We sell low-priced household goods under our own brand and have them made under contract. Many of our customers live in small flats with hard floors. They want the daily dust and hair gone without getting out a full-size vacuum cleaner, but won't pay for a navigating robot. We need a mini robot vacuum cleaner: a small round machine that sweeps, sucks up and wipes as it wanders about a room by itself.

The user switches it on by hand, leaves it, and later empties it and washes the cloth. There is no app and no setting up. It must pass under low furniture, get away from walls and chair legs unaided, and survive a hand leaning on it. Hair will wind itself round anything that turns near the floor, so the user must be able to clear it with an ordinary screwdriver. It charges from any phone charger with a USB-C plug.

| Item | Target or limit |
|---|---|
| Yearly volume | 200,000 |
| Factory price, boxed | US$6.50 at most |
| Height | 55 mm at most |
| Width over everything, soft parts included | 210 mm at most |
| Mass | 300 g at most |
| Swept path | at least 160 mm wide |
| Travel speed on hard floor | at least 0.15 m/s |
| Supply | 3.7 V lithium, 2 W while running |
| Running time per charge | 1 h |
| Getting away from an obstacle | within 3 s, unaided |
| Dirt to pick up | dust, hair, sand to 0.5 mm |
| Room for dirt | at least 40 ml |
| Hand pressing on the top | 50 N, no damage |

**Design reasoning**

The price decides more than any other line. At US$6.50 boxed, a cell, a charger and two small motors are already a large share, so each further motor, sensor or chip has to earn its place. The loads are small: 253 g weighs 2.5 N, and I estimate 0.1 N of drag from rollers, cloth and brushes. The hand's 50 N is twenty times the weight, so that sizes the structure.

## Leaving a wall without a controller

The usual answer is two driven wheels, each with its own gearmotor, plus a bumper switch and a controller. It steers well, but it adds a gearbox, a motor, a switch and a programmed chip. I let the mechanics decide instead. One motor drives an upright main shaft that passes down through a swivelling turret, 55.5 mm ahead of the centre. A 10-tooth pinion at its foot turns a 20-tooth crown gear on the axle. Both 20 mm wheels are fast on that axle, on a 24 mm track; one has a soft tyre and the other is bare polypropylene.

The shaft's torque always tries to swivel the turret, and the wheels' grip resists it. For a push F the shaft gives F × 10 / 2, an arm of 5 mm, so the hard wheel carries 1/2 + 5/24 = 17/24 of the push. With 0.6 N on it and a friction of 0.3 it holds 0.18 N, so the heading stays put up to a push of 0.25 N. Drag is well below that. When the body is blocked the push rises, the hard wheel skids, and the tyre rolls the turret round at 353 × 5/17, about 100 rpm, until the way is free. No wire crosses the swivel, because the motor stays on the body.

The front's weight rests on a greased acetal ring of 4.5 mm mean radius, kept small so that its friction has a short arm.

The same 0.25 N rules out a mop fixed to the base. If the cloth carried the rear's 1.3 N, a friction of 0.3 would cost about 0.4 N. So two 18 mm idlers carry the rear, and the mop floats on two posts and presses only with its own weight.

## One motor for wheels and brushes

A size 130 motor gives 0.5 mN m at 9,000 rpm. Stood upright over the turret it would need 22 mm below it, 27 for itself and 1.4 for the deck, which leaves 4.6 mm of the height limit for all the gears. It lies flat and drives a worm. Worm and wheel give 18 to 1, the spur gears 17/12, so 25.5 to the main shaft and 51 to the axle. That makes 176 rpm and 0.18 m/s.

At the main shaft 0.5 × 25.5 is 12.8 mN m; I count on 43% of it, 5.5 mN m. The brushes take about 1, which leaves some 8 mN m at the axle after the crown gear. The wheels slip at 0.35 N × 10 mm = 3.5 mN m, so the floor gives way before the motor does.

For the two side brushes, separate motors would cost too much, and gears would have to bridge more than 50 mm. A toothed pulley on the main shaft turns a twin the opposite way, and each drives its brush through a 1.2 mm round rubber belt, 8 to 18 mm, at 157 rpm. A belt slips when hair jams its brush, so there is no clutch to buy. Nylon always meshes with acetal, never with itself.

## Air under a low deck

The fan can't share the drive motor: it needs about 0.5 mN m, all that motor's rating. It gets a flat size 300 motor, 12 mm high, standing in the base under two moulded hooks. The 40 mm impeller, scroll cover and filter stack above it, and the filter ring's pull bar still ends 5 mm below the lid's skin.

Air enters a 40 × 6 mm floor slot. Two cheeks and a soft lip behind it make the air come in along the floor from the front. I estimate 1.2 l/s, which over 240 mm² is 5 m/s; a 0.5 mm sand grain falls at about 4. The slot rises as a chimney to 36 mm, so dirt stays in the well when the fan stops and no flap is needed. The exhaust leaves through slots in the rear floor.

## Making, wiring and putting together

At 200,000 a year most of the made pieces are injection moulded. Shell, lid, base and gearbox are ABS, with 1.4 mm outer walls, 1.2 mm in the small housings, and about 1° of draft on most faces. The base carries everything, so it has the wells, towers, scroll and cradle in one moulding, with its tall bosses cored from below. The dust well's walls belong to the shell and its floor to the base, which saves a bin but means it is tipped out, not rinsed. Wheels, idlers and impeller are polypropylene. The two shafts are steel with stepped ends, so that no gear is pushed over another's knurl.

Motors, cell, belts, pins, screws, tufts and connectors are bought. A protected 14500 cell of 600 mAh lies behind the turret. One board holds the latching switch, USB-C socket, charger, a resettable fuse for each motor and three lead sockets. The fan's wires go through the exhaust duct, so they make no hole in the dust well.

The drive is built as a unit: shaft and turret top into the gearbox tray, then gears, motor, cover and pulleys, and last the wheels and the turret's bottom. The base takes the idlers, lip and mop plate, then the drive, fan, brushes, belts, cell and board. The shell closes it with four screws from below. For hair, two screws open the turret and one releases each brush, all from below.

## Against the brief

- **Price:** not costed. The single drive motor, the missing controller and the moulded-in well, hooks and snaps serve it.
- **Height:** met, 50 mm at the button.
- **Width:** met, about 188 mm over the bristles; the body is 160.
- **Mass:** met, 253 g.
- **Swept path:** met, about 188 mm over the bristle tips; the 40 mm slot covers the 36 mm that the two brushes leave between them.
- **Speed:** 0.18 m/s at 3.7 V; to be tested on a nearly flat cell.
- **Supply and running time:** power to be tested with the stair sensors in. The motors' ratings, 1.1 W and 0.9 W, already make 2 W, but in free running the main shaft needs only about 1 + 0.1 × 10 / 2 = 1.5 of its 5.5 mN m, so the drive motor should draw less. At 2 W, 2.2 Wh gives 1.1 h from a new cell; to be tested on an aged one.
- **Charging from any USB-C charger:** not met yet. The socket's two CC pins each need a 5.1 kΩ resistor to ground, which the model doesn't have yet; without them a charger with a USB-C outlet gives no power.
- **Getting away within 3 s:** to be tested. The turret needs only 0.3 s for half a turn, but the body must follow.
- **Dirt:** to be tested. Rice and crumbs of that size will stay behind.
- **Room for dirt:** met. About 24 cm² of free plan, 28 mm deep, is over 60 ml; I count on 50, since dust heaps up.
- **Wiping and washing the cloth:** wiping is to be tested, as the damp mop presses with only 0.09 N; if that is too little, its plate must be heavier. The cloth peels off on hook-and-loop tape, but a washable felt has still to be specified.
- **Hand press:** to be tested. On the button, the force goes through the switch into the board, whose nearest post is 9 mm away. Near the front edge, off centre, it tips the body on to a brush.
- **Clearing hair with a screwdriver:** met at the turret and the brushes. The idlers' pins are held by spring fingers that must be pried aside; to be tested.

Safety at stairs is missed: the robot can't sense a stair and will fall down it, perhaps on to someone below. Before release it needs sensors all round the rim, proved by test, that cut the drive motor where the floor ends; there it waits to be fetched. They add to the price and draw on the 2 W, which the motors' ratings already fill. Their number and places have still to be worked out, clear of the bristles and far enough ahead of the wheels and idlers for the robot to stop, and so has a circuit that doesn't take a dark floor for an edge. The model still lacks these sensors.

Some weak spots come with the price, and the buyer has still to say whether they will do. Its path is left to chance, so some floor is missed. The stretched tyre rolls slightly larger than the hard wheel, which bends straight runs into wide arcs. With a guard 1.2 mm above the floor, it is for flat, hard floors only.

design.py (build123d, millimetres) builds the pieces and their assembly, and ends with product, the parts list, where each made piece names the folder of its shop programs. Its other words: bodies: what moves as one, the first standing still; joins: how the copies of a body hold; joints: a tree, each at 0 in the pose drawn; holds_by: the pair that keeps a setting, or hand, or load; lifted: off the floor for this move; stops: copies that meet at the end of a range; couples: gears, screws, belts and cables; rolls: how it runs on the floor; cables: drawn only; order: each copy with the way it comes from, and how far; show: about six seconds of the product at work; along: threaded on before the wire is fixed; in_place: wound, tied or threaded where it sits; yearly: how many are made in a year; spec: the ratings, loads, sizes and flows of such a product; turn: leaves its place by turning; drives: what moves each axis. Part 1 of 2:

FILE: design.py
"""Mini sweeping robot: a bump-and-go wheel turret, two belt-driven side brushes, a suction fan and a mop.
The front is -y. Housings keep the product's heights in z; turning pieces are built about their own axis."""

from functools import cache
from math import acos, atan2, cos, degrees, hypot, pi, radians, sin, sqrt, tan

from build123d import *


CUT = Mode.SUBTRACT
DRAFT = 1
WALL = 1.4
THIN = 1.2
GAP = 0.2
LEAD = 0.3
SNAP_ROOM = 0.25  # between a square barb and what it holds
BARB_LAND = 0.4
GATE_ROOM = 0.6  # a hub's end that carries the gate stands back so far, and takes no thrust

# Shell
BODY_R = 80
HEIGHT = 50
SKIRT_Z = 6
RIM_Z = 47.5
RIM_IN_R = 75
GROOVE_Z = 44
DECK_R = 70.7
DECK_Z = 48
DECK_DRAFT = 3
DECK_EDGE = 0.8
SEAM_Y = -15.5
SEAM_GAP = 0.3
NOTCH_FRONT_Y = -18
NOTCH_REAR_Y = -9
NOTCH_FLARE = 17
NOTCH_R = 73.3
RECESS_W = 20
RECESS_R = 77.5
RECESS_CORNER = 1
BLEND = 0.4
TOP_UNDER_Z = GROOVE_Z - WALL
DECK_UNDER_Z = DECK_Z - WALL

# Button
BUTTON_AT = (0, -32.5)
RING_D = 30
RING_BORE = 27.2
RING_Z = 49.7
CAP_D = 26.4
FLANGE_W = 1.4
DISC_D = 24.5
DISC_T = 0.3
SLEEVE_Z = 45.6
BUTTON_TRAVEL = 2

# Dust well and lid fastening
WELL_X = 37
WELL_FRONT_Y = -11.5
WELL_REAR_Y = 63.5
WELL_FRONT_R = 8
WELL_REAR_R = 22
TAB_X = 42
TAB_W = 10
CATCH_W = 8
CATCH_T = 1.1
CATCH_Z = 36.5
CATCH_BARB = 0.7
CATCH_ANGLE = 18  # to each side of the finger recess
CATCH_HOLD = 50
CATCH_TIP_Z = CATCH_Z - 3.2
CATCH_Y = DECK_R
KEEPER_Y = CATCH_Y + GAP
KEEPER_DRAFT = 3
TAB_Z = (DECK_UNDER_Z - GAP - THIN, DECK_UNDER_Z - GAP)
TAB_Y = SEAM_Y - 2.6
LID_RIB_Z = DECK_UNDER_Z - 1.5

# Screws
SCREW_D = 2.3
PILOT_D = 1.8
CLEAR_D = 2.5
BOSS_D = 5
PILOT_DEPTH = 7.6
SPIGOT_D = 3.6
SPIGOT_H = 1
EAR_D = 6.2
EAR_T = 2.2
TOWER_Z = 33
TOWER_R = 73.6
TOWER_ANGLES = (54, 126, 234, 306)

# Base
FLOOR_Z = SKIRT_Z + WALL
BASE_R = BODY_R - WALL - 0.45
BASE_RIM_Z = 11
SLOT_W = 40
SLOT_Y = -9.5
SLOT_L = 6
CHIMNEY_Z = 36
LIP_T = 1
LIP_Z = 1
LIP_Y = SLOT_Y + SLOT_L + THIN + 0.1
LIP_FLANGE = 9
CLAMP_AT = [(x, LIP_Y + 4.7) for x in (-16, 0, 16)]
CLAMP_Z = 12.4
CLAMP_W = 8.4
IDLER_D = 18
IDLER_W = 7
IDLER_HUB_W = 7.4
IDLER_X = 48
IDLER_Y = 40
IDLER_PIN = 14
HUMP_HALF = IDLER_W / 2 + 0.6 + WALL
FINGER_L = 12
FINGER_ROOT = 3
FINGER_BARB = 0.8
FINGER_Z = IDLER_D / 2 + 1
RELIEF = 1.5
PIN_END_PLAY = 0.6  # ISO 2338 pins stray 0.5 in length
WIRE_FORK = (0.9, 4.4)

# Mop and its floating plate
MOP_SIZE = (74, 40)
MOP_CORNER = 10
MOP_Y = 34
MOP_T = 1.5
TAPE_SIZE = (64, 30)
TAPE_T = 1
MOP_PLATE_Z = MOP_T + 2 * TAPE_T
MOP_RISE = SKIRT_Z - MOP_PLATE_Z - THIN
MOP_DROP = 1.2
MOP_POSTS = [(x, MOP_Y) for x in (-18.3, 18.3)]
MOP_POST_D = 4.6
MOP_GUIDE_Z = 10

TURRET_AT = (0, -55.5)
GUARD_Z = 1.2
TURRET_WELL_R = 21
TURRET_R = 20
TURRET_LOW_Z = 1.5
TURRET_TOP_Z = 19.3
TURRET_SCREWS = [(0, -13.5), (0, 13.5)]
THRUST_R = 4.5
JOURNAL_D = 5.8
WHEEL_D = 20
WHEEL_W = 5
WHEEL_HUB_W = 6.2
WHEEL_GATE_Z = WHEEL_HUB_W / 2 - GATE_ROOM
TRACK = 24
TYRE_T = 1.6
TYRE_GRIP = 0.18
CROWNING = 0.5
AXLE_Z = WHEEL_D / 2
AXLE_L = 34
CHEEK_X = 7.5

# Shafts and gears
SHAFT_D = 2
RUN_BORE = 2.1
PRESS_BORE = 1.96
END_D = 1.6  # stepped shaft ends, so that no gear is pushed over another's knurl
END_BORE = 1.55
MOTOR_BORE = 1.95
HUB_D = 4.6
MODULE = 0.5
PRESSURE = 20
BACKLASH = 0.1
SHIFT = 0.3
WORM_PITCH_D = 5
WORM_L = 8.5
WHEEL_TEETH, PINION_TEETH, MIDDLE_TEETH, OUTPUT_TEETH = 18, 12, 30, 17
CROWN_MODULE = 0.6
TURRET_PINION_TEETH, CROWN_TEETH = 10, 20
PULLEY_TEETH = 20
MAIN_SHAFT_Z = 12
MAIN_SHAFT_L = 30
TURRET_PINION_Z = (14.6, TURRET_TOP_Z - THIN - GAP)
TURRET_PINION_GATE_Z = MAIN_SHAFT_Z + GATE_ROOM
CROWN_X = -CROWN_MODULE * TURRET_PINION_TEETH / 2
CROWN_TIP = 0.85 * CROWN_MODULE

# Gearbox, about the main shaft
TRAY_Z = 20.8
TRAY_FLOOR_Z = TRAY_Z + THIN
MOTOR_SIZE = (20, 15, 25)  # size 130 motor
MOTOR_Z = TRAY_FLOOR_Z + MOTOR_SIZE[1] / 2
ROOF_Z = 34.2
SEAT_Z = 24.3
GEAR_Z = (SEAT_Z + GAP, 27)
GEAR_TOP_Z = 31.4
OUTPUT_GATE_Z = GEAR_TOP_Z - GATE_ROOM
GEAR_PIN = 12
GEAR_PIN_Z = 21.6
MIDDLE_X = -MODULE * (OUTPUT_TEETH + MIDDLE_TEETH) / 2
WORM_WHEEL_X = MIDDLE_X - MODULE * (MIDDLE_TEETH + PINION_TEETH) / 2
WORM_X = WORM_WHEEL_X - (MODULE * WHEEL_TEETH + WORM_PITCH_D) / 2
MOTOR_FACE_Y = 7.5
WORM_Y = 5
TWIN_X = MODULE * PULLEY_TEETH
CHAMBER = (WORM_X - 4.2, TWIN_X + 4.5, 9)
GEARBOX_EARS = [((-37.4, 1.5), 0), ((-43.5, 27), 0), ((-6, -13), 90), ((4, 12.8), -90)]
DRIVE_SCREWS = [(24, 0), (-23, -13.5), (-14.5, 19)]

BELT_D = 1.2
BELT_Z = 40.2
SMALL_PULLEY_D = 8
BRUSH_PULLEY_D = 18
PULLEY_W = 3
PULLEY_GEAR_Z = (35.4, 37.9)
POST_D = 4.7
POST_Z = 42
BRUSH_X = 56
BRUSH_Y = -29
BRUSH_ANGLE = 18
BRUSH_R = 37.5
BRUSH_WELL_R = 11
BRUSH_WELL_Z = 11
BRUSH_HUB_R = 9.5
SPINDLE_D = 4.8
SPINDLE_Z = BRUSH_WELL_Z - 2 * GAP
SPINDLE_TOP_Z = BELT_Z - PULLEY_W / 2
HEX_AF = 4
HEX_L = 6
HEX_PLAY = 0.15
BRUSH_SCREW_D = 2
BRUSH_SCREW_Z = SPINDLE_Z - HEX_L - THIN
TUFTS = 3
TUFT_D = 2.5
TUFT_DEPTH = 4.5
TUFT_Z = 4.2
BRUSH_DISC_Z = TUFT_Z + 3
TUFT_DROOP = 12  # left free, a tuft ends 1.8 below the floor
TUFT_SPREAD = 11
BRISTLE_D = 0.25
BRISTLE_PITCH = 0.35

# Fan
FAN_AT = (0, 35)
FAN_MOTOR_D = 24.4  # size 300 motor
FAN_MOTOR_H = 12
HOOK_W = 6.6
HOOK_BARB = 0.7
HOOK_Z = FLOOR_Z + FAN_MOTOR_H + SNAP_ROOM
HOOK_HEAD = 1.3  # low, since the impeller's back plate dishes toward it at speed
IMPELLER_D = 40
IMPELLER_H = 8
IMPELLER_Z = 21.8
IMPELLER_HUB_H = 5.6
ROTOR_STOP_Z = IMPELLER_Z + IMPELLER_HUB_H + 0.5
BLADES = 13
SCROLL_Z = IMPELLER_Z + IMPELLER_H + 1
SCROLL_SMALL_R = 22.5
SCROLL_LARGE_R = 25
SCROLL_START_X = -23
DUCT_X = (6, SCROLL_START_X + 2 * SCROLL_LARGE_R)
DUCT_END_Y = 70.5
DUCT_WIRE_Y = 65
FAN_SCREWS = [(-20.9, 18.9), (24.9, 18.9), (-21.4, 49.6), (30, 45)]
FAN_COVER_Z = SCROLL_Z + WALL
INLET_D = 27
FILTER_D = 40
FILTER_T = 1
FILTER_Z = FAN_COVER_Z + 1.5
FILTER_SEAT_D = FILTER_D + 2 * GAP
FILTER_SQUEEZE = 0.2
FILTER_RING_H = 3
FILTER_RING_PLAY = 0.25
FILTER_BEAD = 0.5
FILTER_BEAD_W = 4
FILTER_RING_Z = FILTER_Z + FILTER_T - FILTER_SQUEEZE

# Electrics
CELL_D = 14.5  # protected 14500 cell
CELL_L = 53
CELL_AT = (-14, -22.5, 16.5)
CELL_PLAY = 0.5
SADDLES_X = (-5, 30)
PAD_SIZE = (48, 13, 6)  # squeezed 29% against a bare part of the board: no pin stands over the cell
PAD_AT = (CELL_AT[0] + CELL_L / 2, CELL_AT[1])
THERMISTOR_AT = (11, CELL_AT[1])
BOARD_Z = 28
BOARD_T = 1.6
BOARD_TOP_Z = BOARD_Z + BOARD_T
BOARD_OUTLINE = [(-12.5, -39.2), (44, -39.2), (44, -26), (67, -3), (77.6, -3), (78.3, 0), (77.8, 9.5), (76.6, 15), (57, 15), (57, 10), (32.5, -14.5), (-12.5, -14.5)]
BOARD_SCREWS = [(-8.5, -35.8), (63, 10)]
BOARD_PEG = (23, -35.8)
BOARD_HOLE_D = 2.7
SWITCH_W = 8.5
SWITCH_H = 8.5
PLUNGER_SIZE = (3, 2.4)
PLUNGER_Z = BOARD_TOP_Z + 14
SWITCH_HOLE_D = 0.9
SWITCH_PINS = [(x, y) for y in (-2.7, 2.7) for x in (-2.5, 0, 2.5)]
SOCKETS = {"drive": (15.5, -34.5), "cell": (44, -16.5), "fan": (50, -7)}
SOCKET_PITCH = 2  # JST PH
SOCKET_H = 6
PLUG_Z = BOARD_TOP_Z + 8
USB_SIZE = (6.8, 8.94, 3.26)  # USB Type-C receptacle
USB_Y = 4.5
USB_ANGLE = 3.3  # square to the round wall
USB_R = 76  # the mouth lies so close to the outside that a Type-C plug seats before its grip meets the wall
USB_AT = (USB_R * cos(radians(USB_ANGLE)), USB_R * sin(radians(USB_ANGLE)))
USB_LEGS = [(x, y) for x in (-3, 0.8) for y in (-4.32, 4.32)]
USB_OPENING = (9.5, 3.8)
LAMP_Y = 12.3
PORT_Y = (-2.5, 16)
PORT_PLAY = 0.15
PORT_Z = BOARD_TOP_Z + (USB_SIZE[2] + USB_OPENING[1]) / 2
WIRE_D = 1


# ---------------------------------------------------------------- features

def lean(height, angle=DRAFT):
    return abs(height) * tan(radians(angle))


def polar(r, angle, centre=(0, 0)):
    return centre[0] + r * cos(radians(angle)), centre[1] + r * sin(radians(angle))


def on_turret(at):
    return TURRET_AT[0] + at[0], TURRET_AT[1] + at[1]


def disc(d, at=(0, 0)):
    with BuildSketch() as sketch:
        with Locations(at):
            Circle(d / 2)
    return sketch.sketch


def patch(x0, x1, y0, y1, r=0):
    with BuildSketch() as sketch:
        with Locations(((x0 + x1) / 2, (y0 + y1) / 2)):
            RectangleRounded(abs(x1 - x0), abs(y1 - y0), r) if r else Rectangle(abs(x1 - x0), abs(y1 - y0))
    return sketch.sketch


def outline(points, plane=Plane.XY):
    with BuildSketch(plane) as sketch:
        Polygon(*points, align=None)
    return sketch.sketch


def prism(sketch, z0, z1, draft=DRAFT, mode=Mode.ADD):
    """Extrudes the sketch from z0 to z1, narrowing on the way by the draft."""
    with BuildPart() as solid:
        for face in sketch.faces():
            extrude(face if face.normal_at().Z > 0 else -face, amount=abs(z1 - z0), taper=draft)
        if z1 < z0:
            mirror(about=Plane.XY, mode=Mode.REPLACE)
    add(solid.part.moved(Pos(0, 0, z0)), mode=mode)


def turned(profile, at=(0, 0), mode=Mode.ADD):
    """Revolves a profile of (r, z) about an upright axis; a third number rounds that corner."""
    with BuildPart() as solid:
        with BuildSketch(Plane.XZ) as section:
            Polygon(*[p[:2] for p in profile], align=None)
            for r, z, radius in [p for p in profile if len(p) == 3]:
                fillet(section.vertices().sort_by_distance((r, z, 0))[0], radius)
        revolve(axis=Axis.Z)
    add(solid.part.moved(Pos(*at)), mode=mode)


def post(d, z0, z1, at=(0, 0), draft=DRAFT, mode=Mode.ADD):
    """A round post or hole rooted at z0, d across at its tip z1."""
    turned([(0, z0), (d / 2 + lean(z1 - z0, draft), z0), (d / 2, z1), (0, z1)], at, mode)


def bore(d, mouth, end, at=(0, 0), through=False):
    """A straight moulded hole with a lead-in at its mouth, or at both ends."""
    r, step = d / 2, LEAD if end > mouth else -LEAD
    far = [(r, end - step), (r + LEAD, end)] if through else [(r, end)]
    turned([(0, mouth), (r + LEAD, mouth), (r, mouth + step), *far, (0, end)], at, CUT)


def pilot(mouth, end, at=(0, 0), mode=CUT, screw=SCREW_D):
    """A drafted pilot hole for a tapping screw."""
    r, step = PILOT_D * screw / SCREW_D / 2 + 0.03, LEAD if end > mouth else -LEAD
    turned([(0, mouth), (r + LEAD, mouth), (r, mouth + step), (r - lean(end - mouth, 0.55), end), (0, end)], at, mode)


def spigot(at, z, way=1):
    """The collar on a screw boss that locates the piece above, or with way = -1 the piece below."""
    r, tip = SPIGOT_D / 2, z + way * SPIGOT_H
    turned([(0, z), (r, z), (r, tip - way * GAP), (r - GAP, tip), (0, tip)], at)


def ear_hole(at, z, way=1):
    """Screw hole, with the recess for a spigot, in an ear whose joint face is at z."""
    bore(SPIGOT_D + GAP, z, z + way * (SPIGOT_H + 0.1), at)
    post(CLEAR_D, z, z + way * EAR_T, at, 0, CUT)


def teeth(count, module=MODULE, shift=0.0, addendum=1.0):
    """Involute spur outline with one tooth on +x."""
    pitch = module * count / 2
    base, tip, root = pitch * cos(radians(PRESSURE)), pitch + module * (addendum + shift), pitch - module * (1.25 - shift)
    involute = lambda r: tan(acos(base / r)) - acos(base / r)
    thickness = module * (pi / 2 + 2 * shift * tan(radians(PRESSURE))) - BACKLASH / 2
    half = lambda r: degrees(thickness / 2 / pitch + involute(pitch) - involute(max(r, base)))
    start, step = max(base, root), 360 / count
    radii = (start, (start + tip) / 2, tip)
    with BuildLine() as tooth:
        for side in (-1, 1):
            ThreePointArc(*[polar(r, side * half(r)) for r in radii])
            if start > root:
                Line(polar(root, side * half(start)), polar(start, side * half(start)))
        ThreePointArc(polar(tip, -half(tip)), polar(tip, 0), polar(tip, half(tip)))
        ThreePointArc(polar(root, half(start)), polar(root, step / 2), polar(root, step - half(start)))
    with BuildSketch() as sketch:
        make_face([edge.rotate(Axis.Z, k * step) for k in range(count) for edge in tooth.edges()])
    return sketch.sketch


def mesh_angle(angle, count, other, toward):
    """How far a gear of `other` teeth is turned to mesh with one that stands at `angle`."""
    return toward + 180 + 180 / other - (angle - toward) * count / other


def belt_groove(pitch_d):
    r, flank = pitch_d / 2, BELT_D / 2
    with BuildPart() as groove:
        with BuildSketch(Plane.XZ):
            with Locations((r, BELT_Z)):
                Circle(flank)
            Polygon((r, BELT_Z - flank), (r + 1, BELT_Z - flank - 0.25), (r + 1, BELT_Z + flank + 0.25), (r, BELT_Z + flank), align=None)
        revolve(axis=Axis.Z)
    add(groove.part, mode=CUT)


def along(plane, sketch, start, end, mode=Mode.ADD):
    """Extrudes a flat sketch square to a plane, from one offset to another."""
    extrude(plane.offset(start) * sketch, amount=end - start, dir=plane.z_dir, mode=mode)


# ---------------------------------------------------------------- shared outlines

def wall_r(z, inset=0):
    return BODY_R - inset - lean(z - SKIRT_Z)


def notch_outline(side, grow=0):
    """One of the two channels that run down the side wall."""
    x0, x1 = NOTCH_R - 6, BODY_R + 6
    rear = lambda x: NOTCH_REAR_Y + grow / cos(radians(NOTCH_FLARE)) + (x - NOTCH_R) * tan(radians(NOTCH_FLARE))
    with BuildSketch() as sketch:
        Polygon((x0, NOTCH_FRONT_Y - grow), (x1, NOTCH_FRONT_Y - grow), (x1, rear(x1)), (x0, rear(x0)), align=None)
        Circle(NOTCH_R - grow, mode=CUT)
        if side < 0:
            mirror(about=Plane.YZ, mode=Mode.REPLACE)
    return sketch.sketch


def deck_outline(front, inset=0):
    """The deck ahead of the seam, or the lid behind it."""
    y = SEAM_Y - inset if front else SEAM_Y + inset
    with BuildSketch() as sketch:
        Circle(DECK_R - inset)
        add(patch(-BODY_R, BODY_R, y, BODY_R if front else -BODY_R), mode=CUT)
    return sketch.sketch


def tab_window(x):
    return patch(x - TAB_W / 2 - 0.5, x + TAB_W / 2 + 0.5, SEAM_Y - 3, SEAM_Y + 0.3)


def at_catches(sketch):
    """A shape drawn at the very rear, turned to each of the lid's two catches."""
    with BuildSketch() as both:
        with Locations(*CATCHES):
            add(sketch)
    return both.sketch


def catch_slots():
    return at_catches(patch(-CATCH_W / 2 - 0.8, CATCH_W / 2 + 0.8, KEEPER_Y - 2.8, KEEPER_Y + lean(GROOVE_Z - CATCH_Z, KEEPER_DRAFT)))


def catch_notches():
    return at_catches(patch(-CATCH_W / 2 - 1.2, CATCH_W / 2 + 1.2, DECK_R - 4, DECK_R + 1))


def nail_notch():
    return patch(-RECESS_W / 2, RECESS_W / 2, DECK_R - 4, DECK_R + 1)


def wheel_slot(side):
    return patch(side * (TRACK - WHEEL_W - 1) / 2, side * (TRACK + WHEEL_W + 1) / 2, -7.6, 7.6)


def well_outline(grow=0):
    with BuildSketch() as sketch:
        add(patch(-WELL_X - grow, WELL_X + grow, WELL_FRONT_Y - grow, WELL_REAR_Y + grow))
        fillet(sketch.vertices().group_by(Axis.Y)[0], WELL_FRONT_R + grow)
        fillet(sketch.vertices().group_by(Axis.Y)[-1], WELL_REAR_R + grow)
    return sketch.sketch


def scroll_outline(grow=0):
    """A volute of two arcs that opens anticlockwise into the exhaust duct."""
    y, small, large = FAN_AT[1], SCROLL_SMALL_R + grow, SCROLL_LARGE_R + grow
    x0, x1, end, corner = DUCT_X[0] - grow, DUCT_X[1] + grow, DUCT_END_Y + grow, 4 + grow
    centre = (SCROLL_START_X + SCROLL_SMALL_R, y)
    tongue = (x0, y + sqrt(small ** 2 - (x0 - centre[0]) ** 2))
    with BuildSketch() as sketch:
        with BuildLine():
            ThreePointArc(tongue, polar(small, 135, centre), (SCROLL_START_X - grow, y))
            ThreePointArc((SCROLL_START_X - grow, y), (x1 - large, y - large), (x1, y))
            FilletPolyline((x1, y), (x1, end), (x0, end), tongue, radius=corner)
        make_face()
    return sketch.sketch


def motor_bay(grow=0):
    half = MOTOR_SIZE[0] / 2 + 0.1 + grow
    return patch(WORM_X - half, WORM_X + half, MOTOR_FACE_Y - 0.1 - grow, MOTOR_FACE_Y + MOTOR_SIZE[2] + 0.1 + grow, grow)


def gear_chamber(grow=0):
    with BuildSketch() as sketch:
        add(patch(CHAMBER[0] - grow, CHAMBER[1] + grow, -CHAMBER[2] - grow, CHAMBER[2] + grow))
        fillet(sketch.vertices().group_by(Axis.X)[-1], 7 + grow)
        fillet(sketch.vertices().group_by(Axis.X)[0], 3 + grow)
    return sketch.sketch


def gear_room():
    with BuildSketch() as sketch:
        add(gear_chamber())
        add(motor_bay(THIN), mode=CUT)
    return sketch.sketch


def lug_outline(at, toward, d):
    """A round-ended lug that reaches from a screw to the wall beside it."""
    with BuildSketch() as sketch:
        with Locations(Pos(*at) * Rot(0, 0, toward)):
            Circle(d / 2)
            Rectangle(3.7, d, align=(Align.MIN, Align.CENTER))
    return sketch.sketch


def port_outline(grow=0, top=PORT_Z):
    """The charging port's panel, seen from the side."""
    y0, y1, slope = PORT_Y[0] - grow, PORT_Y[1] + grow, lean(top - SKIRT_Z)
    return outline([(y0, SKIRT_Z), (y1, SKIRT_Z), (y1 - slope, top), (y0 + slope, top)])


def duct_gate():
    """Where the exhaust duct passes under the well's wall, seen from the rear."""
    x0, x1, top = DUCT_X[0] - THIN - GAP, DUCT_X[1] + THIN + GAP, FAN_COVER_Z + 0.1
    slope = lean(top - SKIRT_Z, 0.6)
    return outline([(x0 - slope, SKIRT_Z), (x1 + slope, SKIRT_Z), (x1, top), (x0, top)])


def motor_openings(mode=CUT):
    """Seat for the motor's nose and window for its terminals, shared by tray and cover."""
    along(Plane.XZ, disc(6.2, (WORM_X, MOTOR_Z)), -MOTOR_FACE_Y - 1, -MOTOR_FACE_Y + 2, mode)
    rear = MOTOR_FACE_Y + MOTOR_SIZE[2]
    window = [(WORM_X + x, MOTOR_Z + z) for x, z in ((-9.4, 0), (-9, -5.2), (9, -5.2), (9.4, 0), (9, 5.2), (-9, 5.2))]
    along(Plane.XZ, outline(window), -rear - 2, -rear + 1, mode)


LEDGE_Z = (IDLER_D - SHAFT_D) / 2 - SNAP_ROOM
TOWERS = [polar(TOWER_R, a) for a in TOWER_ANGLES]
CATCHES = [Rot(0, 0, side * CATCH_ANGLE) for side in (1, -1)]
BRUSHES = [(BRUSH_X, BRUSH_Y), (-BRUSH_X, BRUSH_Y)]


# ---------------------------------------------------------------- outside

def deck_part(y, way):
    """The solid deck on one side of the seam, with its rounded edges."""
    top = y + way * lean(DECK_Z - GROOVE_Z)
    with BuildSketch() as side:
        Polygon((y, GROOVE_Z), (way * BODY_R, GROOVE_Z), (way * BODY_R, DECK_Z + 1), (top + way * 0.4, DECK_Z + 1), (top + way * 0.4, DECK_Z + 0.1), (top, DECK_Z - 0.3), align=None)
    with BuildPart() as deck:
        turned([(0, GROOVE_Z), (DECK_R, GROOVE_Z), (DECK_R - lean(DECK_Z - GROOVE_Z, DECK_DRAFT), DECK_Z, DECK_EDGE), (0, DECK_Z)])
        along(Plane.YZ, side.sketch, -BODY_R, BODY_R, Mode.INTERSECT)
    return deck.part


@cache
def shell_room():
    with BuildPart() as room:
        turned([(0, SKIRT_Z), (wall_r(SKIRT_Z, WALL), SKIRT_Z), (wall_r(RIM_Z - WALL, WALL), RIM_Z - WALL), (RIM_IN_R + WALL + 0.1, RIM_Z - WALL),
                (RIM_IN_R + WALL - 0.1, TOP_UNDER_Z), (0, TOP_UNDER_Z)])
        prism(deck_outline(True, WALL), TOP_UNDER_Z, DECK_UNDER_Z, DECK_DRAFT)
        for side in (1, -1):
            prism(notch_outline(side, WALL), RIM_Z, SKIRT_Z, 0.6, CUT)
        prism(patch(-RECESS_W / 2 - WALL, RECESS_W / 2 + WALL, RIM_IN_R - 2, BODY_R), RIM_Z, TOP_UNDER_Z, DRAFT, CUT)
    return room.part


@cache
def make_shell():
    with BuildPart() as shell:
        # Side wall, rim and groove
        turned([(0, SKIRT_Z), (BODY_R, SKIRT_Z), (wall_r(RIM_Z), RIM_Z, 0.8), (RIM_IN_R + 0.1, RIM_Z, 0.4), (RIM_IN_R - 0.1, GROOVE_Z), (0, GROOVE_Z)])
        # Front deck and button ring
        add(deck_part(SEAM_Y, -1))
        turned([(0, DECK_UNDER_Z), (RING_D / 2 + 1, DECK_UNDER_Z), (RING_D / 2 + 1, DECK_Z), (RING_D / 2 + 0.05, DECK_Z, BLEND), (RING_D / 2, RING_Z, 0.8), (0, RING_Z)], BUTTON_AT)
        add(shell_room(), mode=CUT)
        post(RING_D, DECK_UNDER_Z, SLEEVE_Z, BUTTON_AT)
        turned([(0, SLEEVE_Z), (RING_BORE / 2 - 0.1, SLEEVE_Z), (RING_BORE / 2, RING_Z, BLEND), (RING_D / 2, RING_Z), (RING_D / 2, HEIGHT), (0, HEIGHT)], BUTTON_AT, CUT)
        # Side channels with their blends, and finger recess
        for side in (1, -1):
            prism(notch_outline(side), RIM_Z, SKIRT_Z, 0.6, CUT)
        channels = [e for e in shell.edges() if abs(e.center().X) > DECK_R and all(NOTCH_FRONT_Y - 1 < v.Y < NOTCH_REAR_Y + 2 for v in e.vertices())]
        fillet([e for e in channels if round(e.center().Z, 2) in (GROOVE_Z, RIM_Z)], LEAD)
        with BuildSketch(mode=Mode.PRIVATE) as recess:
            Circle(RECESS_R)
            add(patch(-RECESS_W / 2, RECESS_W / 2, DECK_R, BODY_R), mode=Mode.INTERSECT)
            fillet(recess.vertices().group_by(Axis.Y)[-1], RECESS_CORNER)
        prism(recess.sketch, RIM_Z, GROOVE_Z, DECK_DRAFT, CUT)
        # Dust well, with the gate for the exhaust duct
        prism(well_outline(THIN), GROOVE_Z, FLOOR_Z)
        prism(well_outline(), GROOVE_Z, SKIRT_Z, DRAFT, CUT)
        along(Plane.XZ, duct_gate(), -WELL_REAR_Y - 3, -FAN_AT[1] - 15, CUT)
        # Windows for the lid's tabs, and the keepers for its catches
        for x in (-TAB_X, TAB_X):
            prism(tab_window(x), TOP_UNDER_Z, DECK_UNDER_Z, DECK_DRAFT, CUT)
        prism(at_catches(patch(-CATCH_W / 2 - 2, CATCH_W / 2 + 2, KEEPER_Y - 0.1, KEEPER_Y + 1.9)), TOP_UNDER_Z, CATCH_Z)
        prism(catch_slots(), GROOVE_Z, CATCH_Z, KEEPER_DRAFT, CUT)
        # Screw bosses and the slot for the charging port's panel
        for at in TOWERS:
            post(BOSS_D, TOP_UNDER_Z, TOWER_Z, at)
            pilot(TOWER_Z, TOP_UNDER_Z, at)
        along(Plane.YZ, port_outline(PORT_PLAY, PORT_Z + 0.05), RIM_IN_R, BODY_R + 1, CUT)
    return shell.part


def lid_catch():
    """An arm of about 3 N/mm with a 30 degree lead-in; the pair lets go at 7 to 10 N."""
    back, barb, root = CATCH_Y - CATCH_T, KEEPER_Y + CATCH_BARB, CATCH_Z + GAP / tan(radians(CATCH_HOLD))
    crest = CATCH_Z - CATCH_BARB / tan(radians(CATCH_HOLD))
    hook = [(back - 0.2, DECK_UNDER_Z), (back, CATCH_TIP_Z), (CATCH_Y - 0.3, CATCH_TIP_Z), (barb, crest - 0.4), (barb, crest), (CATCH_Y, root), (CATCH_Y - 0.1, DECK_UNDER_Z)]
    with BuildPart() as catch:
        along(Plane.YZ, outline(hook), -CATCH_W / 2, CATCH_W / 2)
        prism(patch(-CATCH_W / 2, CATCH_W / 2, back - 2, barb + 2), DECK_UNDER_Z, CATCH_TIP_Z - 1, DRAFT, Mode.INTERSECT)
    return catch.part


@cache
def make_lid():
    front = SEAM_Y + SEAM_GAP
    with BuildPart() as lid:
        add(deck_part(front, 1))
        prism(deck_outline(False, WALL + 0.1), GROOVE_Z, DECK_UNDER_Z, DECK_DRAFT, CUT)
        # Nail notch, and a catch to each side of it
        for notch in (nail_notch(), catch_notches()):
            prism(notch, GROOVE_Z, DECK_UNDER_Z, DECK_DRAFT, CUT)
        with Locations(*CATCHES):
            add(lid_catch())
        # Tabs, sealing lip and ribs
        for x in (-TAB_X, TAB_X):
            prism(patch(x - TAB_W / 2, x + TAB_W / 2, TAB_Y, front + 1, 0.5), *TAB_Z, 0)
        with BuildPart():
            prism(well_outline(-0.1), DECK_UNDER_Z, TOP_UNDER_Z, 2)
            prism(well_outline(-1.3), TOP_UNDER_Z, DECK_UNDER_Z, DRAFT, CUT)
            for y in (12, 36):
                prism(patch(-WELL_X + 0.6, WELL_X - 0.6, y - 0.5, y + 0.5), DECK_UNDER_Z, LID_RIB_Z)
        # Two ribs stand beside the well and carry a hand on the lid
        for side in (1, -1):
            prism(patch(side * (WELL_X + 1.5), side * (WELL_X + 2.6), WELL_FRONT_Y, WELL_REAR_Y - 14), DECK_UNDER_Z, GROOVE_Z)
    return lid.part


@cache
def make_button():
    r, top, flange = CAP_D / 2, HEIGHT - DISC_T, SLEEVE_Z - 1
    with BuildPart() as cap:
        turned([(0, top), (r - 0.1, top, 0.4), (r, SLEEVE_Z), (r + FLANGE_W, SLEEVE_Z), (r + FLANGE_W, flange), (r - THIN, flange), (r - THIN - 0.1, top - WALL), (0, top - WALL)])
        # Stem with the socket for the switch's plunger
        w, d = PLUNGER_SIZE[0] / 2 - 0.03, PLUNGER_SIZE[1] / 2 - 0.03
        post(5.8, top - WALL, PLUNGER_Z - 2.5)
        prism(patch(-w, w, -d, d), PLUNGER_Z - 2.5, PLUNGER_Z, 0, CUT)
        post(1.8, PLUNGER_Z, top - WALL, mode=CUT)
        for rib in (patch(2, r - 0.8, -0.6, 0.6), patch(-2, 0.8 - r, -0.6, 0.6), patch(-0.6, 0.6, 2, r - 0.8), patch(-0.6, 0.6, -2, 0.8 - r)):
            prism(rib, top - WALL, top - WALL - 2)
    return cap.part


def make_button_disc():
    with BuildPart() as face:
        extrude(disc(DISC_D), DISC_T)
    return face.part


# ---------------------------------------------------------------- base

def idler_hump(x, grow):
    """The room for an idler, or the hump round it."""
    r, half, z = IDLER_D / 2 + 1 + grow, HUMP_HALF - WALL + grow, IDLER_D / 2
    left, right = polar(r, 177, (IDLER_Y, z)), polar(r, 3, (IDLER_Y, z))
    with BuildSketch() as side:
        with BuildLine():
            ThreePointArc(left, (IDLER_Y, z + r), right)
            Polyline(right, (right[0] + 0.2, SKIRT_Z), (left[0] - 0.2, SKIRT_Z), left)
        make_face()
    with BuildPart() as hump:
        along(Plane.YZ, side.sketch, x - 10, x + 10)
        prism(patch(x - half, x + half, IDLER_Y - 20, IDLER_Y + 20), SKIRT_Z, IDLER_D + 4, DRAFT, Mode.INTERSECT)
    return hump.part


def pin_seat():
    """The notch in a hump's side that bears on the idler's pin; it is open below."""
    z, r = IDLER_D / 2, SHAFT_D / 2
    with BuildSketch() as seat:
        with BuildLine():
            ThreePointArc((IDLER_Y - r, z), (IDLER_Y, z + r), (IDLER_Y + r, z))
            Polyline((IDLER_Y + r, z), (IDLER_Y + r + GAP, SKIRT_Z), (IDLER_Y - r - GAP, SKIRT_Z), (IDLER_Y - r, z))
        make_face()
    return seat.sketch


def finger_window(x, side):
    """The opening in the floor in which a pin's finger bends."""
    return patch(x + side * HUMP_HALF, x + side * (IDLER_PIN / 2 + THIN + RELIEF), IDLER_Y - FINGER_L, IDLER_Y + SHAFT_D / 2 + RELIEF + GAP)


def pin_finger(x, side):
    """A spring finger beside the hump: the pin's end pushes it aside (1% of strain), and its ledge then closes under the pin."""
    end, tip = IDLER_PIN / 2, IDLER_Y + SHAFT_D / 2
    ledge = [(end + 0.5, SKIRT_Z), (end, SKIRT_Z), (end - FINGER_BARB, LEDGE_Z - BARB_LAND), (end - FINGER_BARB, LEDGE_Z), (end + 0.5, LEDGE_Z)]
    with BuildPart() as finger:
        prism(patch(x + side * (end - 0.05), x + side * (end + THIN), IDLER_Y - FINGER_L - FINGER_ROOT, tip + GAP), SKIRT_Z, FINGER_Z)
        along(Plane.XZ, outline([(x + side * u, z) for u, z in ledge]), -tip, SHAFT_D - tip)
    return finger.part


def chimney_outline(grow=0):
    return patch(-SLOT_W / 2 - grow, SLOT_W / 2 + grow, SLOT_Y - grow, SLOT_Y + SLOT_L + grow)


def hook_window(side):
    """The opening under a motor hook, through which the mould forms its barb."""
    x = FAN_AT[0] + side * (FAN_MOTOR_D / 2 + 0.25)
    return patch(x - side * 2.4, x, FAN_AT[1] - HOOK_W / 2 - 0.5, FAN_AT[1] + HOOK_W / 2 + 0.5)


def base_floor():
    """Floor and rim, with room for the shell's channels, and the panel for the charging port and its lamp."""
    rim = BASE_R - lean(BASE_RIM_Z - SKIRT_Z)
    with BuildPart() as floor:
        turned([(0, SKIRT_Z), (BASE_R, SKIRT_Z), (rim, BASE_RIM_Z - 0.5), (rim - 0.4, BASE_RIM_Z), (rim - 1.1, BASE_RIM_Z), (rim - THIN, FLOOR_Z), (0, FLOOR_Z)])
        prism(patch(-16, 16, -BODY_R, -BODY_R + 8), BASE_RIM_Z, FLOOR_Z, DRAFT, CUT)
        for side in (1, -1):
            prism(notch_outline(side, WALL + 0.1), BASE_RIM_Z, SKIRT_Z, DRAFT, CUT)
        with BuildPart():
            inner = wall_r(PORT_Z, 0.95)
            turned([(rim - 1, SKIRT_Z), (BODY_R, SKIRT_Z), (wall_r(PORT_Z), PORT_Z), (inner, PORT_Z), (inner - 0.25, BASE_RIM_Z - 1), (rim - 1, BASE_RIM_Z - 1)])
            along(Plane.YZ, port_outline(), RIM_IN_R - 3, BODY_R + 1, Mode.INTERSECT)
            prism(patch(RIM_IN_R - 2, BODY_R + 1, USB_Y - USB_OPENING[0] / 2, USB_Y + USB_OPENING[0] / 2), PORT_Z, PORT_Z - USB_OPENING[1], DRAFT, CUT)
            prism(patch(RIM_IN_R - 2, BODY_R + 1, LAMP_Y - 0.9, LAMP_Y + 0.9), PORT_Z, PORT_Z - 2.5, DRAFT, CUT)
            for y in (USB_Y - 2.5, USB_Y + 2.5):
                prism(patch(RIM_IN_R - 1, BODY_R - 0.8, y - 0.7, y + 0.7), SKIRT_Z, BOARD_Z, 0.6)
    return floor.part


def base_scroll():
    """The rib that seals the dust well, the slot's chimney, the scroll with its bosses, and the fan motor's pocket and hooks."""
    r, y, half = FAN_MOTOR_D / 2, FAN_AT[1], HOOK_W / 2
    with BuildPart() as scroll:
        prism(well_outline(-0.8), FLOOR_Z, FLOOR_Z + 2)
        prism(well_outline(-2), FLOOR_Z + 2, FLOOR_Z, DRAFT, CUT)
        prism(chimney_outline(THIN), FLOOR_Z, CHIMNEY_Z)
        prism(scroll_outline(THIN + 0.15), FLOOR_Z, SCROLL_Z, 0.55)
        for at in FAN_SCREWS:
            post(BOSS_D, FLOOR_Z, SCROLL_Z, at, 0.55)
            spigot(at, SCROLL_Z)
        prism(scroll_outline(), SCROLL_Z, FLOOR_Z, 0.55, CUT)
        prism(patch(DUCT_X[1] - 3, DUCT_X[1] + 3, DUCT_WIRE_Y - 1.5, DUCT_WIRE_Y + 1.5), SCROLL_Z, SCROLL_Z - 2, DRAFT, CUT)
        with BuildPart():
            turned([(r + 0.03, FLOOR_Z), (r + WALL, FLOOR_Z), (r + THIN, FLOOR_Z + 5), (r + 0.45, FLOOR_Z + 5), (r + 0.1, FLOOR_Z + 4.6)], FAN_AT)
            prism(patch(-20, 20, y - half - 1.8, y + half + 1.8), FLOOR_Z + 5, FLOOR_Z, DRAFT, CUT)
            prism(patch(-3.2, 3.2, y, y + 20), FLOOR_Z + 5, FLOOR_Z, DRAFT, CUT)
        with BuildPart():
            hook = [(0.25, FLOOR_Z), (1.55, FLOOR_Z), (1.15, HOOK_Z + HOOK_HEAD), (0.2, HOOK_Z + HOOK_HEAD), (-HOOK_BARB, HOOK_Z + BARB_LAND), (-HOOK_BARB, HOOK_Z), (0.05, HOOK_Z)]
            for side in (1, -1):
                along(Plane.XZ, outline([(FAN_AT[0] + side * (r + x), z) for x, z in hook]), -y - HOOK_W, -y + HOOK_W)
            prism(patch(-20, 20, y - half, y + half), FLOOR_Z, HOOK_Z + 2, DRAFT, Mode.INTERSECT)
    return scroll.part


def base_nozzle():
    """Two cheeks under the slot: with the lip behind, they make the air come in along the floor from the front."""
    front, rear = SLOT_Y - THIN, LIP_Y + LIP_T
    with BuildPart() as nozzle:
        for side in (1, -1):
            prism(patch(side * SLOT_W / 2, side * (SLOT_W / 2 + THIN), front - 1, rear + 1), SKIRT_Z, GUARD_Z)
        along(Plane.YZ, outline([(front, SKIRT_Z), (front + 2, GUARD_Z), (rear - GAP, GUARD_Z), (rear, SKIRT_Z)]), -SLOT_W, SLOT_W, Mode.INTERSECT)
    return nozzle.part


def base_cradle():
    """Saddles and end stops for the cell."""
    x, y, z = CELL_AT
    with BuildPart() as cradle:
        for rib in SADDLES_X:
            prism(patch(rib - 0.65, rib + 0.65, y - 8.4, y + 8.4), FLOOR_Z, z - 1.5)
        along(Plane.YZ, disc(CELL_D, (y, z)), x, x + CELL_L, CUT)
        for end, way in ((x - CELL_PLAY, -1), (x + CELL_L + CELL_PLAY, 1)):
            prism(patch(end, end + way * WALL, y - 5, y + 5), FLOOR_Z, z - 2)
    return cradle.part


@cache
def make_base():
    drive_bosses, well, roof = [on_turret(at) for at in DRIVE_SCREWS], TURRET_WELL_R + WALL, BRUSH_WELL_Z + WALL
    hump_top = IDLER_D + 1 + WALL
    with BuildPart() as base:
        add([base_floor(), base_scroll(), base_nozzle(), base_cradle()])
        # Turret well, whose lower edge is the guard, and the brush wells with their towers
        with BuildPart():
            turned([(0, GUARD_Z), (well, GUARD_Z, 0.3), (well + 0.1, SKIRT_Z), (well - 0.2, TRAY_Z), (0, TRAY_Z)], TURRET_AT)
            for at in drive_bosses:
                post(BOSS_D, FLOOR_Z, TRAY_Z, at)
            for at in BRUSHES:
                turned([(0, FLOOR_Z), (BRUSH_WELL_R + WALL, FLOOR_Z), (BRUSH_WELL_R + WALL - 0.1, roof, 1.5), (4.1, roof, 0.8), (3.8, SPINDLE_TOP_Z), (0, SPINDLE_TOP_Z)], at)
        # Idler humps, the fork that grips the fan's lead, towers for the shell's screws, bosses for the clamp, the mop's guides, and the board's post and peg
        with BuildPart():
            for x in (IDLER_X, -IDLER_X):
                add(idler_hump(x, WALL))
            for side in (1, -1):
                x = IDLER_X + side * WIRE_FORK[0] / 2
                prism(patch(x, x + side * THIN, IDLER_Y - 2, IDLER_Y + 2), hump_top - 0.5, hump_top + WIRE_FORK[1], 0.6)
            for at in TOWERS:
                post(7.6, FLOOR_Z, TOWER_Z + SPIGOT_H, at, 0.75)
            for at in CLAMP_AT:
                post(BOSS_D - 0.4, FLOOR_Z, CLAMP_Z, at)
            for at in MOP_POSTS:
                post(MOP_POST_D + 2 * THIN, FLOOR_Z, MOP_GUIDE_Z, at)
            for at in (BOARD_SCREWS[1], BOARD_PEG):
                post(BOSS_D, FLOOR_Z, BOARD_Z, at)
            turned([(0, BOARD_Z), (1.25, BOARD_Z), (1.25, BOARD_TOP_Z + 0.3), (0.9, BOARD_TOP_Z + 0.8), (0, BOARD_TOP_Z + 0.8)], BOARD_PEG)
        # Wells and bearings, open to the floor
        with BuildPart(mode=CUT):
            post(2 * TURRET_WELL_R - 0.4, GUARD_Z, TRAY_Z, TURRET_AT, 0.7)
            for at in BRUSHES:
                post(2 * BRUSH_WELL_R - 0.2, SKIRT_Z, BRUSH_WELL_Z, at)
                post(SPINDLE_D + GAP, SPINDLE_TOP_Z, BRUSH_WELL_Z, at, 0.55)
            for x in (IDLER_X, -IDLER_X):
                add(idler_hump(x, 0))
                along(Plane.YZ, pin_seat(), x - HUMP_HALF, x + HUMP_HALF)
                for side in (1, -1):
                    prism(finger_window(x, side), SKIRT_Z, FLOOR_Z, 0)
        add([pin_finger(x, side) for x in (IDLER_X, -IDLER_X) for side in (1, -1)])
        for at in MOP_POSTS:
            turned([(0, SKIRT_Z), (MOP_POST_D / 2 + GAP + LEAD, SKIRT_Z), (MOP_POST_D / 2 + GAP + 0.05, SKIRT_Z + LEAD), (MOP_POST_D / 2 + GAP, MOP_GUIDE_Z), (0, MOP_GUIDE_Z)], at, CUT)
        # Suction slot, the slit for the lip, exhaust grille and the windows under the hooks
        with BuildPart(mode=CUT):
            prism(chimney_outline(), SKIRT_Z, CHIMNEY_Z)
            prism(patch(-SLOT_W / 2, SLOT_W / 2, LIP_Y - 0.1, LIP_Y + LIP_T), SKIRT_Z, FLOOR_Z, 0)
            for x in [DUCT_X[0] + 3.3 + 3.6 * k for k in range(5)]:
                prism(patch(x - 1.2, x + 1.2, DUCT_END_Y - 15, DUCT_END_Y - 1.8, 1), FLOOR_Z, SKIRT_Z)
            for side in (1, -1):
                prism(hook_window(side), SKIRT_Z, FLOOR_Z, 0)
        # Screw holes; the tall bosses are cored from below
        with BuildPart(mode=CUT):
            for at in TOWERS:
                post(5.2, SKIRT_Z, TOWER_Z - WALL, at, 0.75)
                post(CLEAR_D, TOWER_Z - WALL, TOWER_Z, at, 0)
                post(BOSS_D + GAP, TOWER_Z + SPIGOT_H, TOWER_Z, at, 10)
            for at in CLAMP_AT:
                pilot(CLAMP_Z, FLOOR_Z - 0.4, at, mode=Mode.ADD)
            post(2.4, SKIRT_Z, BOARD_Z - WALL, BOARD_PEG, 0.75)
        with BuildPart(mode=CUT):
            for places, top in ((drive_bosses, TRAY_Z), (FAN_SCREWS, SCROLL_Z + SPIGOT_H), (BOARD_SCREWS[1:], BOARD_Z)):
                for at in places:
                    pilot(top, top - PILOT_DEPTH, at, mode=Mode.ADD)
                    post(2.4, SKIRT_Z, top - PILOT_DEPTH - 1, at, 0.75)
    return base.part


def make_idler():
    r, w, hub = IDLER_D / 2, IDLER_W / 2, IDLER_HUB_W / 2
    half = [(HUB_D / 2, hub), (HUB_D / 2 + 0.1, 0.7), (r - 1.5, 0.7), (r - 1.4, w), (r - 0.2, w, 0.6)]
    with BuildPart() as wheel:
        turned([(0, hub), *half, (r, 0), *[(p[0], -p[1], *p[2:]) for p in half[::-1]], (0, -hub)])
        bore(RUN_BORE + 0.1, hub, -hub, through=True)
    return wheel.part

def make_inlet_lip():
    w = SLOT_W / 2
    with BuildPart() as lip:
        prism(patch(-w - 1, w + 1, LIP_Y - 0.1, LIP_Y + LIP_FLANGE), FLOOR_Z, FLOOR_Z + LIP_T, 0)
        prism(patch(-w + GAP, w - GAP, LIP_Y - 0.1, LIP_Y + LIP_T - 0.1), FLOOR_Z, LIP_Z)
        for at in CLAMP_AT:
            post(BOSS_D, FLOOR_Z, FLOOR_Z + LIP_T, at, 0, CUT)
    return lip.part


def make_lip_clamp():
    w, y, foot = SLOT_W / 2 + 1, CLAMP_AT[0][1], FLOOR_Z + 0.8 * LIP_T
    with BuildPart() as clamp:
        prism(patch(-w, w, y - CLAMP_W / 2, y + CLAMP_W / 2, 2), foot, CLAMP_Z + WALL)
        prism(patch(-w + THIN, w - THIN, y - CLAMP_W / 2 + THIN, y + CLAMP_W / 2 - THIN, 0.8), foot, CLAMP_Z, DRAFT, CUT)
        for at in CLAMP_AT:
            post(CLEAR_D, CLAMP_Z, CLAMP_Z + WALL, at, 0, CUT)
    return clamp.part


def make_mop_plate():
    """It lies on the floor by its own weight; two posts slide in the base, and washer-head screws keep them in."""
    top = MOP_GUIDE_Z + MOP_DROP
    with BuildPart() as plate:
        with BuildSketch(Plane.XY.offset(MOP_PLATE_Z)):
            with Locations((0, MOP_Y)):
                RectangleRounded(*MOP_SIZE, MOP_CORNER)
        extrude(amount=THIN)
        for at in MOP_POSTS:
            turned([(0, MOP_PLATE_Z + THIN), (MOP_POST_D / 2 + 0.05, MOP_PLATE_Z + THIN), (MOP_POST_D / 2 - 0.02, top - LEAD), (MOP_POST_D / 2 - LEAD, top), (0, top)], at)
            pilot(top, MOP_PLATE_Z + 1, at)
    return plate.part


def make_mop():
    with BuildPart() as mop:
        with BuildSketch():
            RectangleRounded(*MOP_SIZE, MOP_CORNER)
        extrude(amount=MOP_T)
    return mop.part


def make_tape():
    with BuildPart() as tape:
        with BuildSketch():
            RectangleRounded(*TAPE_SIZE, 5)
        extrude(amount=TAPE_T)
    return tape.part


# ---------------------------------------------------------------- gearbox

def make_gearbox_tray():
    board_post = (BOARD_SCREWS[0][0] - TURRET_AT[0], BOARD_SCREWS[0][1] - TURRET_AT[1])
    with BuildPart() as tray:
        # Plate that shuts the turret well
        with BuildSketch(mode=Mode.PRIVATE) as plate:
            Circle(TURRET_WELL_R + THIN)
            with Locations(DRIVE_SCREWS[0], DRIVE_SCREWS[2], board_post):
                Circle(EAR_D / 2)
            add(patch(DRIVE_SCREWS[1][0] - EAR_D / 2, 0, DRIVE_SCREWS[1][1] - EAR_D / 2, 0, EAR_D / 2))
        prism(plate.sketch, TRAY_Z, TRAY_FLOOR_Z, 0)
        turned([(19.5, TRAY_Z), (TURRET_WELL_R - 0.45, TRAY_Z), (TURRET_WELL_R - 0.45, TRAY_Z - 0.6), (TURRET_WELL_R - 0.75, TRAY_Z - 1), (19.6, TRAY_Z - 1)])
        # Gear chamber, motor bay and screw lugs
        prism(gear_chamber(THIN + 0.15), TRAY_Z, MOTOR_Z)
        prism(motor_bay(THIN + 0.25), TRAY_Z, MOTOR_Z)
        for at, toward in GEARBOX_EARS:
            prism(lug_outline(at, toward, BOSS_D + 0.2), TRAY_Z, MOTOR_Z)
            spigot(at, MOTOR_Z)
            pilot(MOTOR_Z + SPIGOT_H, TRAY_FLOOR_Z, at)
        prism(gear_room(), MOTOR_Z, TRAY_FLOOR_Z, DRAFT, CUT)
        prism(motor_bay(0.1), MOTOR_Z, TRAY_FLOOR_Z, 0.75, CUT)
        motor_openings()
        # Collar for the turret, and seats for the gear pins
        post(JOURNAL_D + 2.6, TRAY_FLOOR_Z, SEAT_Z)
        bore(JOURNAL_D + GAP, TRAY_Z, SEAT_Z)
        for x in (MIDDLE_X, WORM_WHEEL_X):
            post(HUB_D, TRAY_FLOOR_Z, SEAT_Z, (x, 0))
            bore(SHAFT_D, SEAT_Z, GEAR_PIN_Z, (x, 0))
        post(BOSS_D, TRAY_FLOOR_Z, BOARD_Z, board_post)
        pilot(BOARD_Z, TRAY_Z, board_post)
        for at in DRIVE_SCREWS:
            post(CLEAR_D, TRAY_Z, TRAY_FLOOR_Z, at, 0, CUT)
    return tray.part


def make_gearbox_cover():
    motor_top, under = TRAY_FLOOR_Z + MOTOR_SIZE[1], ROOF_Z - THIN
    with BuildPart() as cover:
        prism(gear_chamber(THIN), MOTOR_Z, ROOF_Z)
        prism(motor_bay(THIN + 0.1), MOTOR_Z, motor_top + THIN)
        for at, toward in GEARBOX_EARS:
            prism(lug_outline(at, toward, EAR_D), MOTOR_Z, MOTOR_Z + EAR_T)
            ear_hole(at, MOTOR_Z)
        prism(gear_room(), MOTOR_Z, under, DRAFT, CUT)
        prism(motor_bay(0.1), MOTOR_Z, motor_top, 0.75, CUT)
        motor_openings()
        # Upper bearings of the pins and the main shaft
        for x in (MIDDLE_X, WORM_WHEEL_X):
            post(HUB_D, under, GEAR_TOP_Z + GAP, (x, 0))
            post(HUB_D, ROOF_Z, ROOF_Z + 1, (x, 0))
            bore(RUN_BORE, GEAR_TOP_Z + GAP, GEAR_PIN_Z + GEAR_PIN + PIN_END_PLAY, (x, 0))
        post(HUB_D, under, GEAR_TOP_Z + GAP)
        post(HUB_D, ROOF_Z, PULLEY_GEAR_Z[0] - GAP)
        bore(RUN_BORE, GEAR_TOP_Z + GAP, PULLEY_GEAR_Z[0] - GAP)
        # Stud for the twin pulley
        post(POST_D + 1.6, ROOF_Z, PULLEY_GEAR_Z[0] - 0.1, (TWIN_X, 0))
        post(POST_D - 0.1, ROOF_Z, POST_Z, (TWIN_X, 0), 0.55)
        pilot(POST_Z, ROOF_Z + GAP, (TWIN_X, 0))
    return cover.part


def make_worm():
    """Single start, right hand; a groove faces +x where the wheel meets it."""
    lead, pitch = pi * MODULE, WORM_PITCH_D / 2
    tip, root = pitch + MODULE, pitch - 1.2 * MODULE
    half = lambda r: lead / 4 + BACKLASH * 0.75 + (r - pitch) * tan(radians(PRESSURE))
    with BuildPart() as groove:
        with BuildLine() as path:
            Helix(lead, lead, pitch)
        section = outline([(root, -half(root)), (tip + 0.1, -half(tip + 0.1)), (tip + 0.1, half(tip + 0.1)), (root, half(root))], Plane.XZ)
        sweep(section, path.line, is_frenet=True)
    with BuildPart() as worm:
        with Locations(Rot(0, 0, 90)):
            Cylinder(tip, WORM_L, align=(Align.CENTER, Align.CENTER, Align.MIN))
        for k in range(-4, 3):
            add(groove.part.moved(Pos(0, 0, WORM_Y + k * lead)), mode=CUT)
        bore(MOTOR_BORE, 0, WORM_L)
    return worm.part


def make_worm_wheel():
    step = GEAR_Z[1] + 0.7
    with BuildPart() as gear:
        prism(teeth(PINION_TEETH, shift=SHIFT, addendum=0.9), SEAT_Z + 0.1, step, 0)
        prism(teeth(WHEEL_TEETH), step, GEAR_TOP_Z - GAP, 0)
        post(HUB_D, GEAR_TOP_Z - GAP, GEAR_TOP_Z)
        bore(RUN_BORE, SEAT_Z + 0.1, GEAR_TOP_Z, through=True)
    return gear.part


def make_middle_gear():
    with BuildPart() as gear:
        prism(teeth(MIDDLE_TEETH, shift=-SHIFT), *GEAR_Z, 0)
        post(10.4, GEAR_Z[1], GEAR_Z[0] + THIN, mode=CUT)
        post(HUB_D, SEAT_Z + 0.1, GEAR_TOP_Z)
        bore(RUN_BORE, SEAT_Z + 0.1, GEAR_TOP_Z, through=True)
    return gear.part


def make_output_gear():
    with BuildPart() as gear:
        prism(teeth(OUTPUT_TEETH, shift=SHIFT), *GEAR_Z, 0)
        post(HUB_D, GEAR_Z[1], OUTPUT_GATE_Z)
        bore(PRESS_BORE, GEAR_Z[0], OUTPUT_GATE_Z, through=True)
    return gear.part


def shaft_profile(length, low=0, high=0):
    """A shaft with chamfered ends; low and high are the lengths of its stepped ends."""
    r, thin = SHAFT_D / 2, END_D / 2
    end = lambda step: [(thin - GAP, 0), (thin, GAP), (thin, step - GAP), (r, step)] if step else [(r - GAP, 0), (r, GAP)]
    return [(0, 0), *end(low), *[(x, length - z) for x, z in end(high)[::-1]], (0, length)]


AXLE_END = (AXLE_L - TRACK + WHEEL_HUB_W) / 2
AXLE_PROFILE = shaft_profile(AXLE_L, AXLE_END, AXLE_END)
MAIN_SHAFT_PROFILE = shaft_profile(MAIN_SHAFT_L, high=MAIN_SHAFT_Z + MAIN_SHAFT_L - PULLEY_GEAR_Z[0])


def make_pin(length):
    with BuildPart() as pin:
        turned(shaft_profile(length))
    return pin.part


def make_main_shaft():
    with BuildPart() as shaft:
        turned(MAIN_SHAFT_PROFILE)
    return shaft.part


def make_axle():
    with BuildPart() as axle:
        turned(AXLE_PROFILE)
    return axle.part


# ---------------------------------------------------------------- turret

def turret_half(end):
    """A cup from the axle's plane to `end`, with wheel slots, two cheeks and the axle's half bearings."""
    way = 1 if end > AXLE_Z else -1
    floor, edge = end - way * THIN, TURRET_R - lean(end - AXLE_Z)
    outer = (TRACK + WHEEL_HUB_W) / 2 + GAP
    with BuildPart() as cup:
        turned([(0, end), (edge, end, 1.5), (TURRET_R, AXLE_Z), (TURRET_R - THIN, AXLE_Z), (edge - THIN - 0.2, floor), (0, floor)])
        with BuildPart():
            for side in (1, -1):
                prism(patch(side * (CHEEK_X - 0.1), side * (CHEEK_X + THIN + 0.1), -TURRET_R, TURRET_R), floor, AXLE_Z, 0.7)
                prism(patch(side * (outer - 0.1), side * (outer + WALL), -3.5, 3.5), floor, AXLE_Z, 0.7)
            post(2 * TURRET_R - 2, AXLE_Z, floor, mode=Mode.INTERSECT)
        for side in (1, -1):
            prism(wheel_slot(side), floor, end, 0, CUT)
        along(Plane.YZ, disc(RUN_BORE, (0, AXLE_Z)), -TRACK / 2, TRACK / 2, CUT)
        along(Plane.YZ, disc(END_D + RUN_BORE - SHAFT_D, (0, AXLE_Z)), -AXLE_L / 2 - LEAD, AXLE_L / 2 + LEAD, CUT)
    add(cup.part)


def make_turret_bottom():
    """Its two screws go in from below, so that it comes off to clear the wheels of hair."""
    with BuildPart() as half:
        turret_half(TURRET_LOW_Z)
        for at in TURRET_SCREWS:
            post(7, TURRET_LOW_Z + THIN, AXLE_Z, at)
            post(4.8, TURRET_LOW_Z, AXLE_Z - EAR_T, at, mode=CUT)
            ear_hole(at, AXLE_Z, -1)
    return half.part


def make_turret_top():
    with BuildPart() as half:
        turret_half(TURRET_TOP_Z)
        for at in TURRET_SCREWS:
            post(BOSS_D, TURRET_TOP_Z - THIN, AXLE_Z, at)
            spigot(at, AXLE_Z, -1)
            pilot(AXLE_Z - SPIGOT_H, TURRET_TOP_Z - THIN, at)
        # The thrust ring carries the robot's front; it is small and greased, so that the turret swivels freely
        turned([(THRUST_R - 0.55, TURRET_TOP_Z), (THRUST_R + 0.55, TURRET_TOP_Z), (THRUST_R + 0.45, TRAY_Z), (THRUST_R - 0.45, TRAY_Z)])
        r, top = JOURNAL_D / 2, SEAT_Z - 0.1
        turned([(0, TURRET_TOP_Z), (r + 0.02, TURRET_TOP_Z), (r - 0.03, top - LEAD), (r - LEAD, top), (0, top)])
        bore(RUN_BORE, TURRET_TOP_Z - THIN, top)
    return half.part


def make_turret_pinion():
    with BuildPart() as gear:
        prism(teeth(TURRET_PINION_TEETH, CROWN_MODULE, addendum=0.9), *TURRET_PINION_Z, 0)
        post(HUB_D - 0.4, TURRET_PINION_Z[0], TURRET_PINION_GATE_Z)
        bore(PRESS_BORE, TURRET_PINION_Z[1], TURRET_PINION_GATE_Z)
    return gear.part


CROWN_BACK = -CHEEK_X + GAP - CROWN_X
# Half widths of a crown tooth at its root, pitch plane and tip, on the inner and the outer edge
CROWN_TOOTH = {-0.1: (0.62, 0.45, 0.28), 1: (0.8, 0.48, 0.12)}


def make_crown_gear():
    """z = 0 is the pitch plane; the teeth point to +z."""
    pitch, root, tip = CROWN_MODULE * CROWN_TEETH / 2, -1.2 * CROWN_MODULE, CROWN_TIP
    with BuildPart() as tooth:
        for offset, (foot, waist, land) in CROWN_TOOTH.items():
            with BuildSketch(Plane.YZ.offset(pitch + offset)):
                Polygon((-foot, root), (foot, root), (waist, 0), (land, tip), (-land, tip), (-waist, 0), align=None)
        loft(ruled=True)
    with BuildPart() as gear:
        post(2 * pitch + 2.2, root - THIN, root, draft=0)
        post(HUB_D, root, CROWN_BACK)
        post(HUB_D, root, tip)
        with PolarLocations(0, CROWN_TEETH):
            add(tooth.part)
        bore(PRESS_BORE, tip, CROWN_BACK, through=True)
    return gear.part


def wheel_side(r):
    """Hub, web and the inside of a rim of radius r, on one side of the wheel."""
    return [(0, WHEEL_HUB_W / 2), (HUB_D / 2, WHEEL_HUB_W / 2), (HUB_D / 2 + 0.1, 0.6), (r - 1.3, 0.6), (r - THIN, WHEEL_W / 2)]


def wheel_bore():
    """The hub's long end goes on first and runs against the turret's cheek; the short end carries the gate and faces outward."""
    post(HUB_D + 1, WHEEL_HUB_W / 2, WHEEL_GATE_Z, mode=CUT)
    bore(END_BORE, WHEEL_GATE_Z, -WHEEL_HUB_W / 2, through=True)
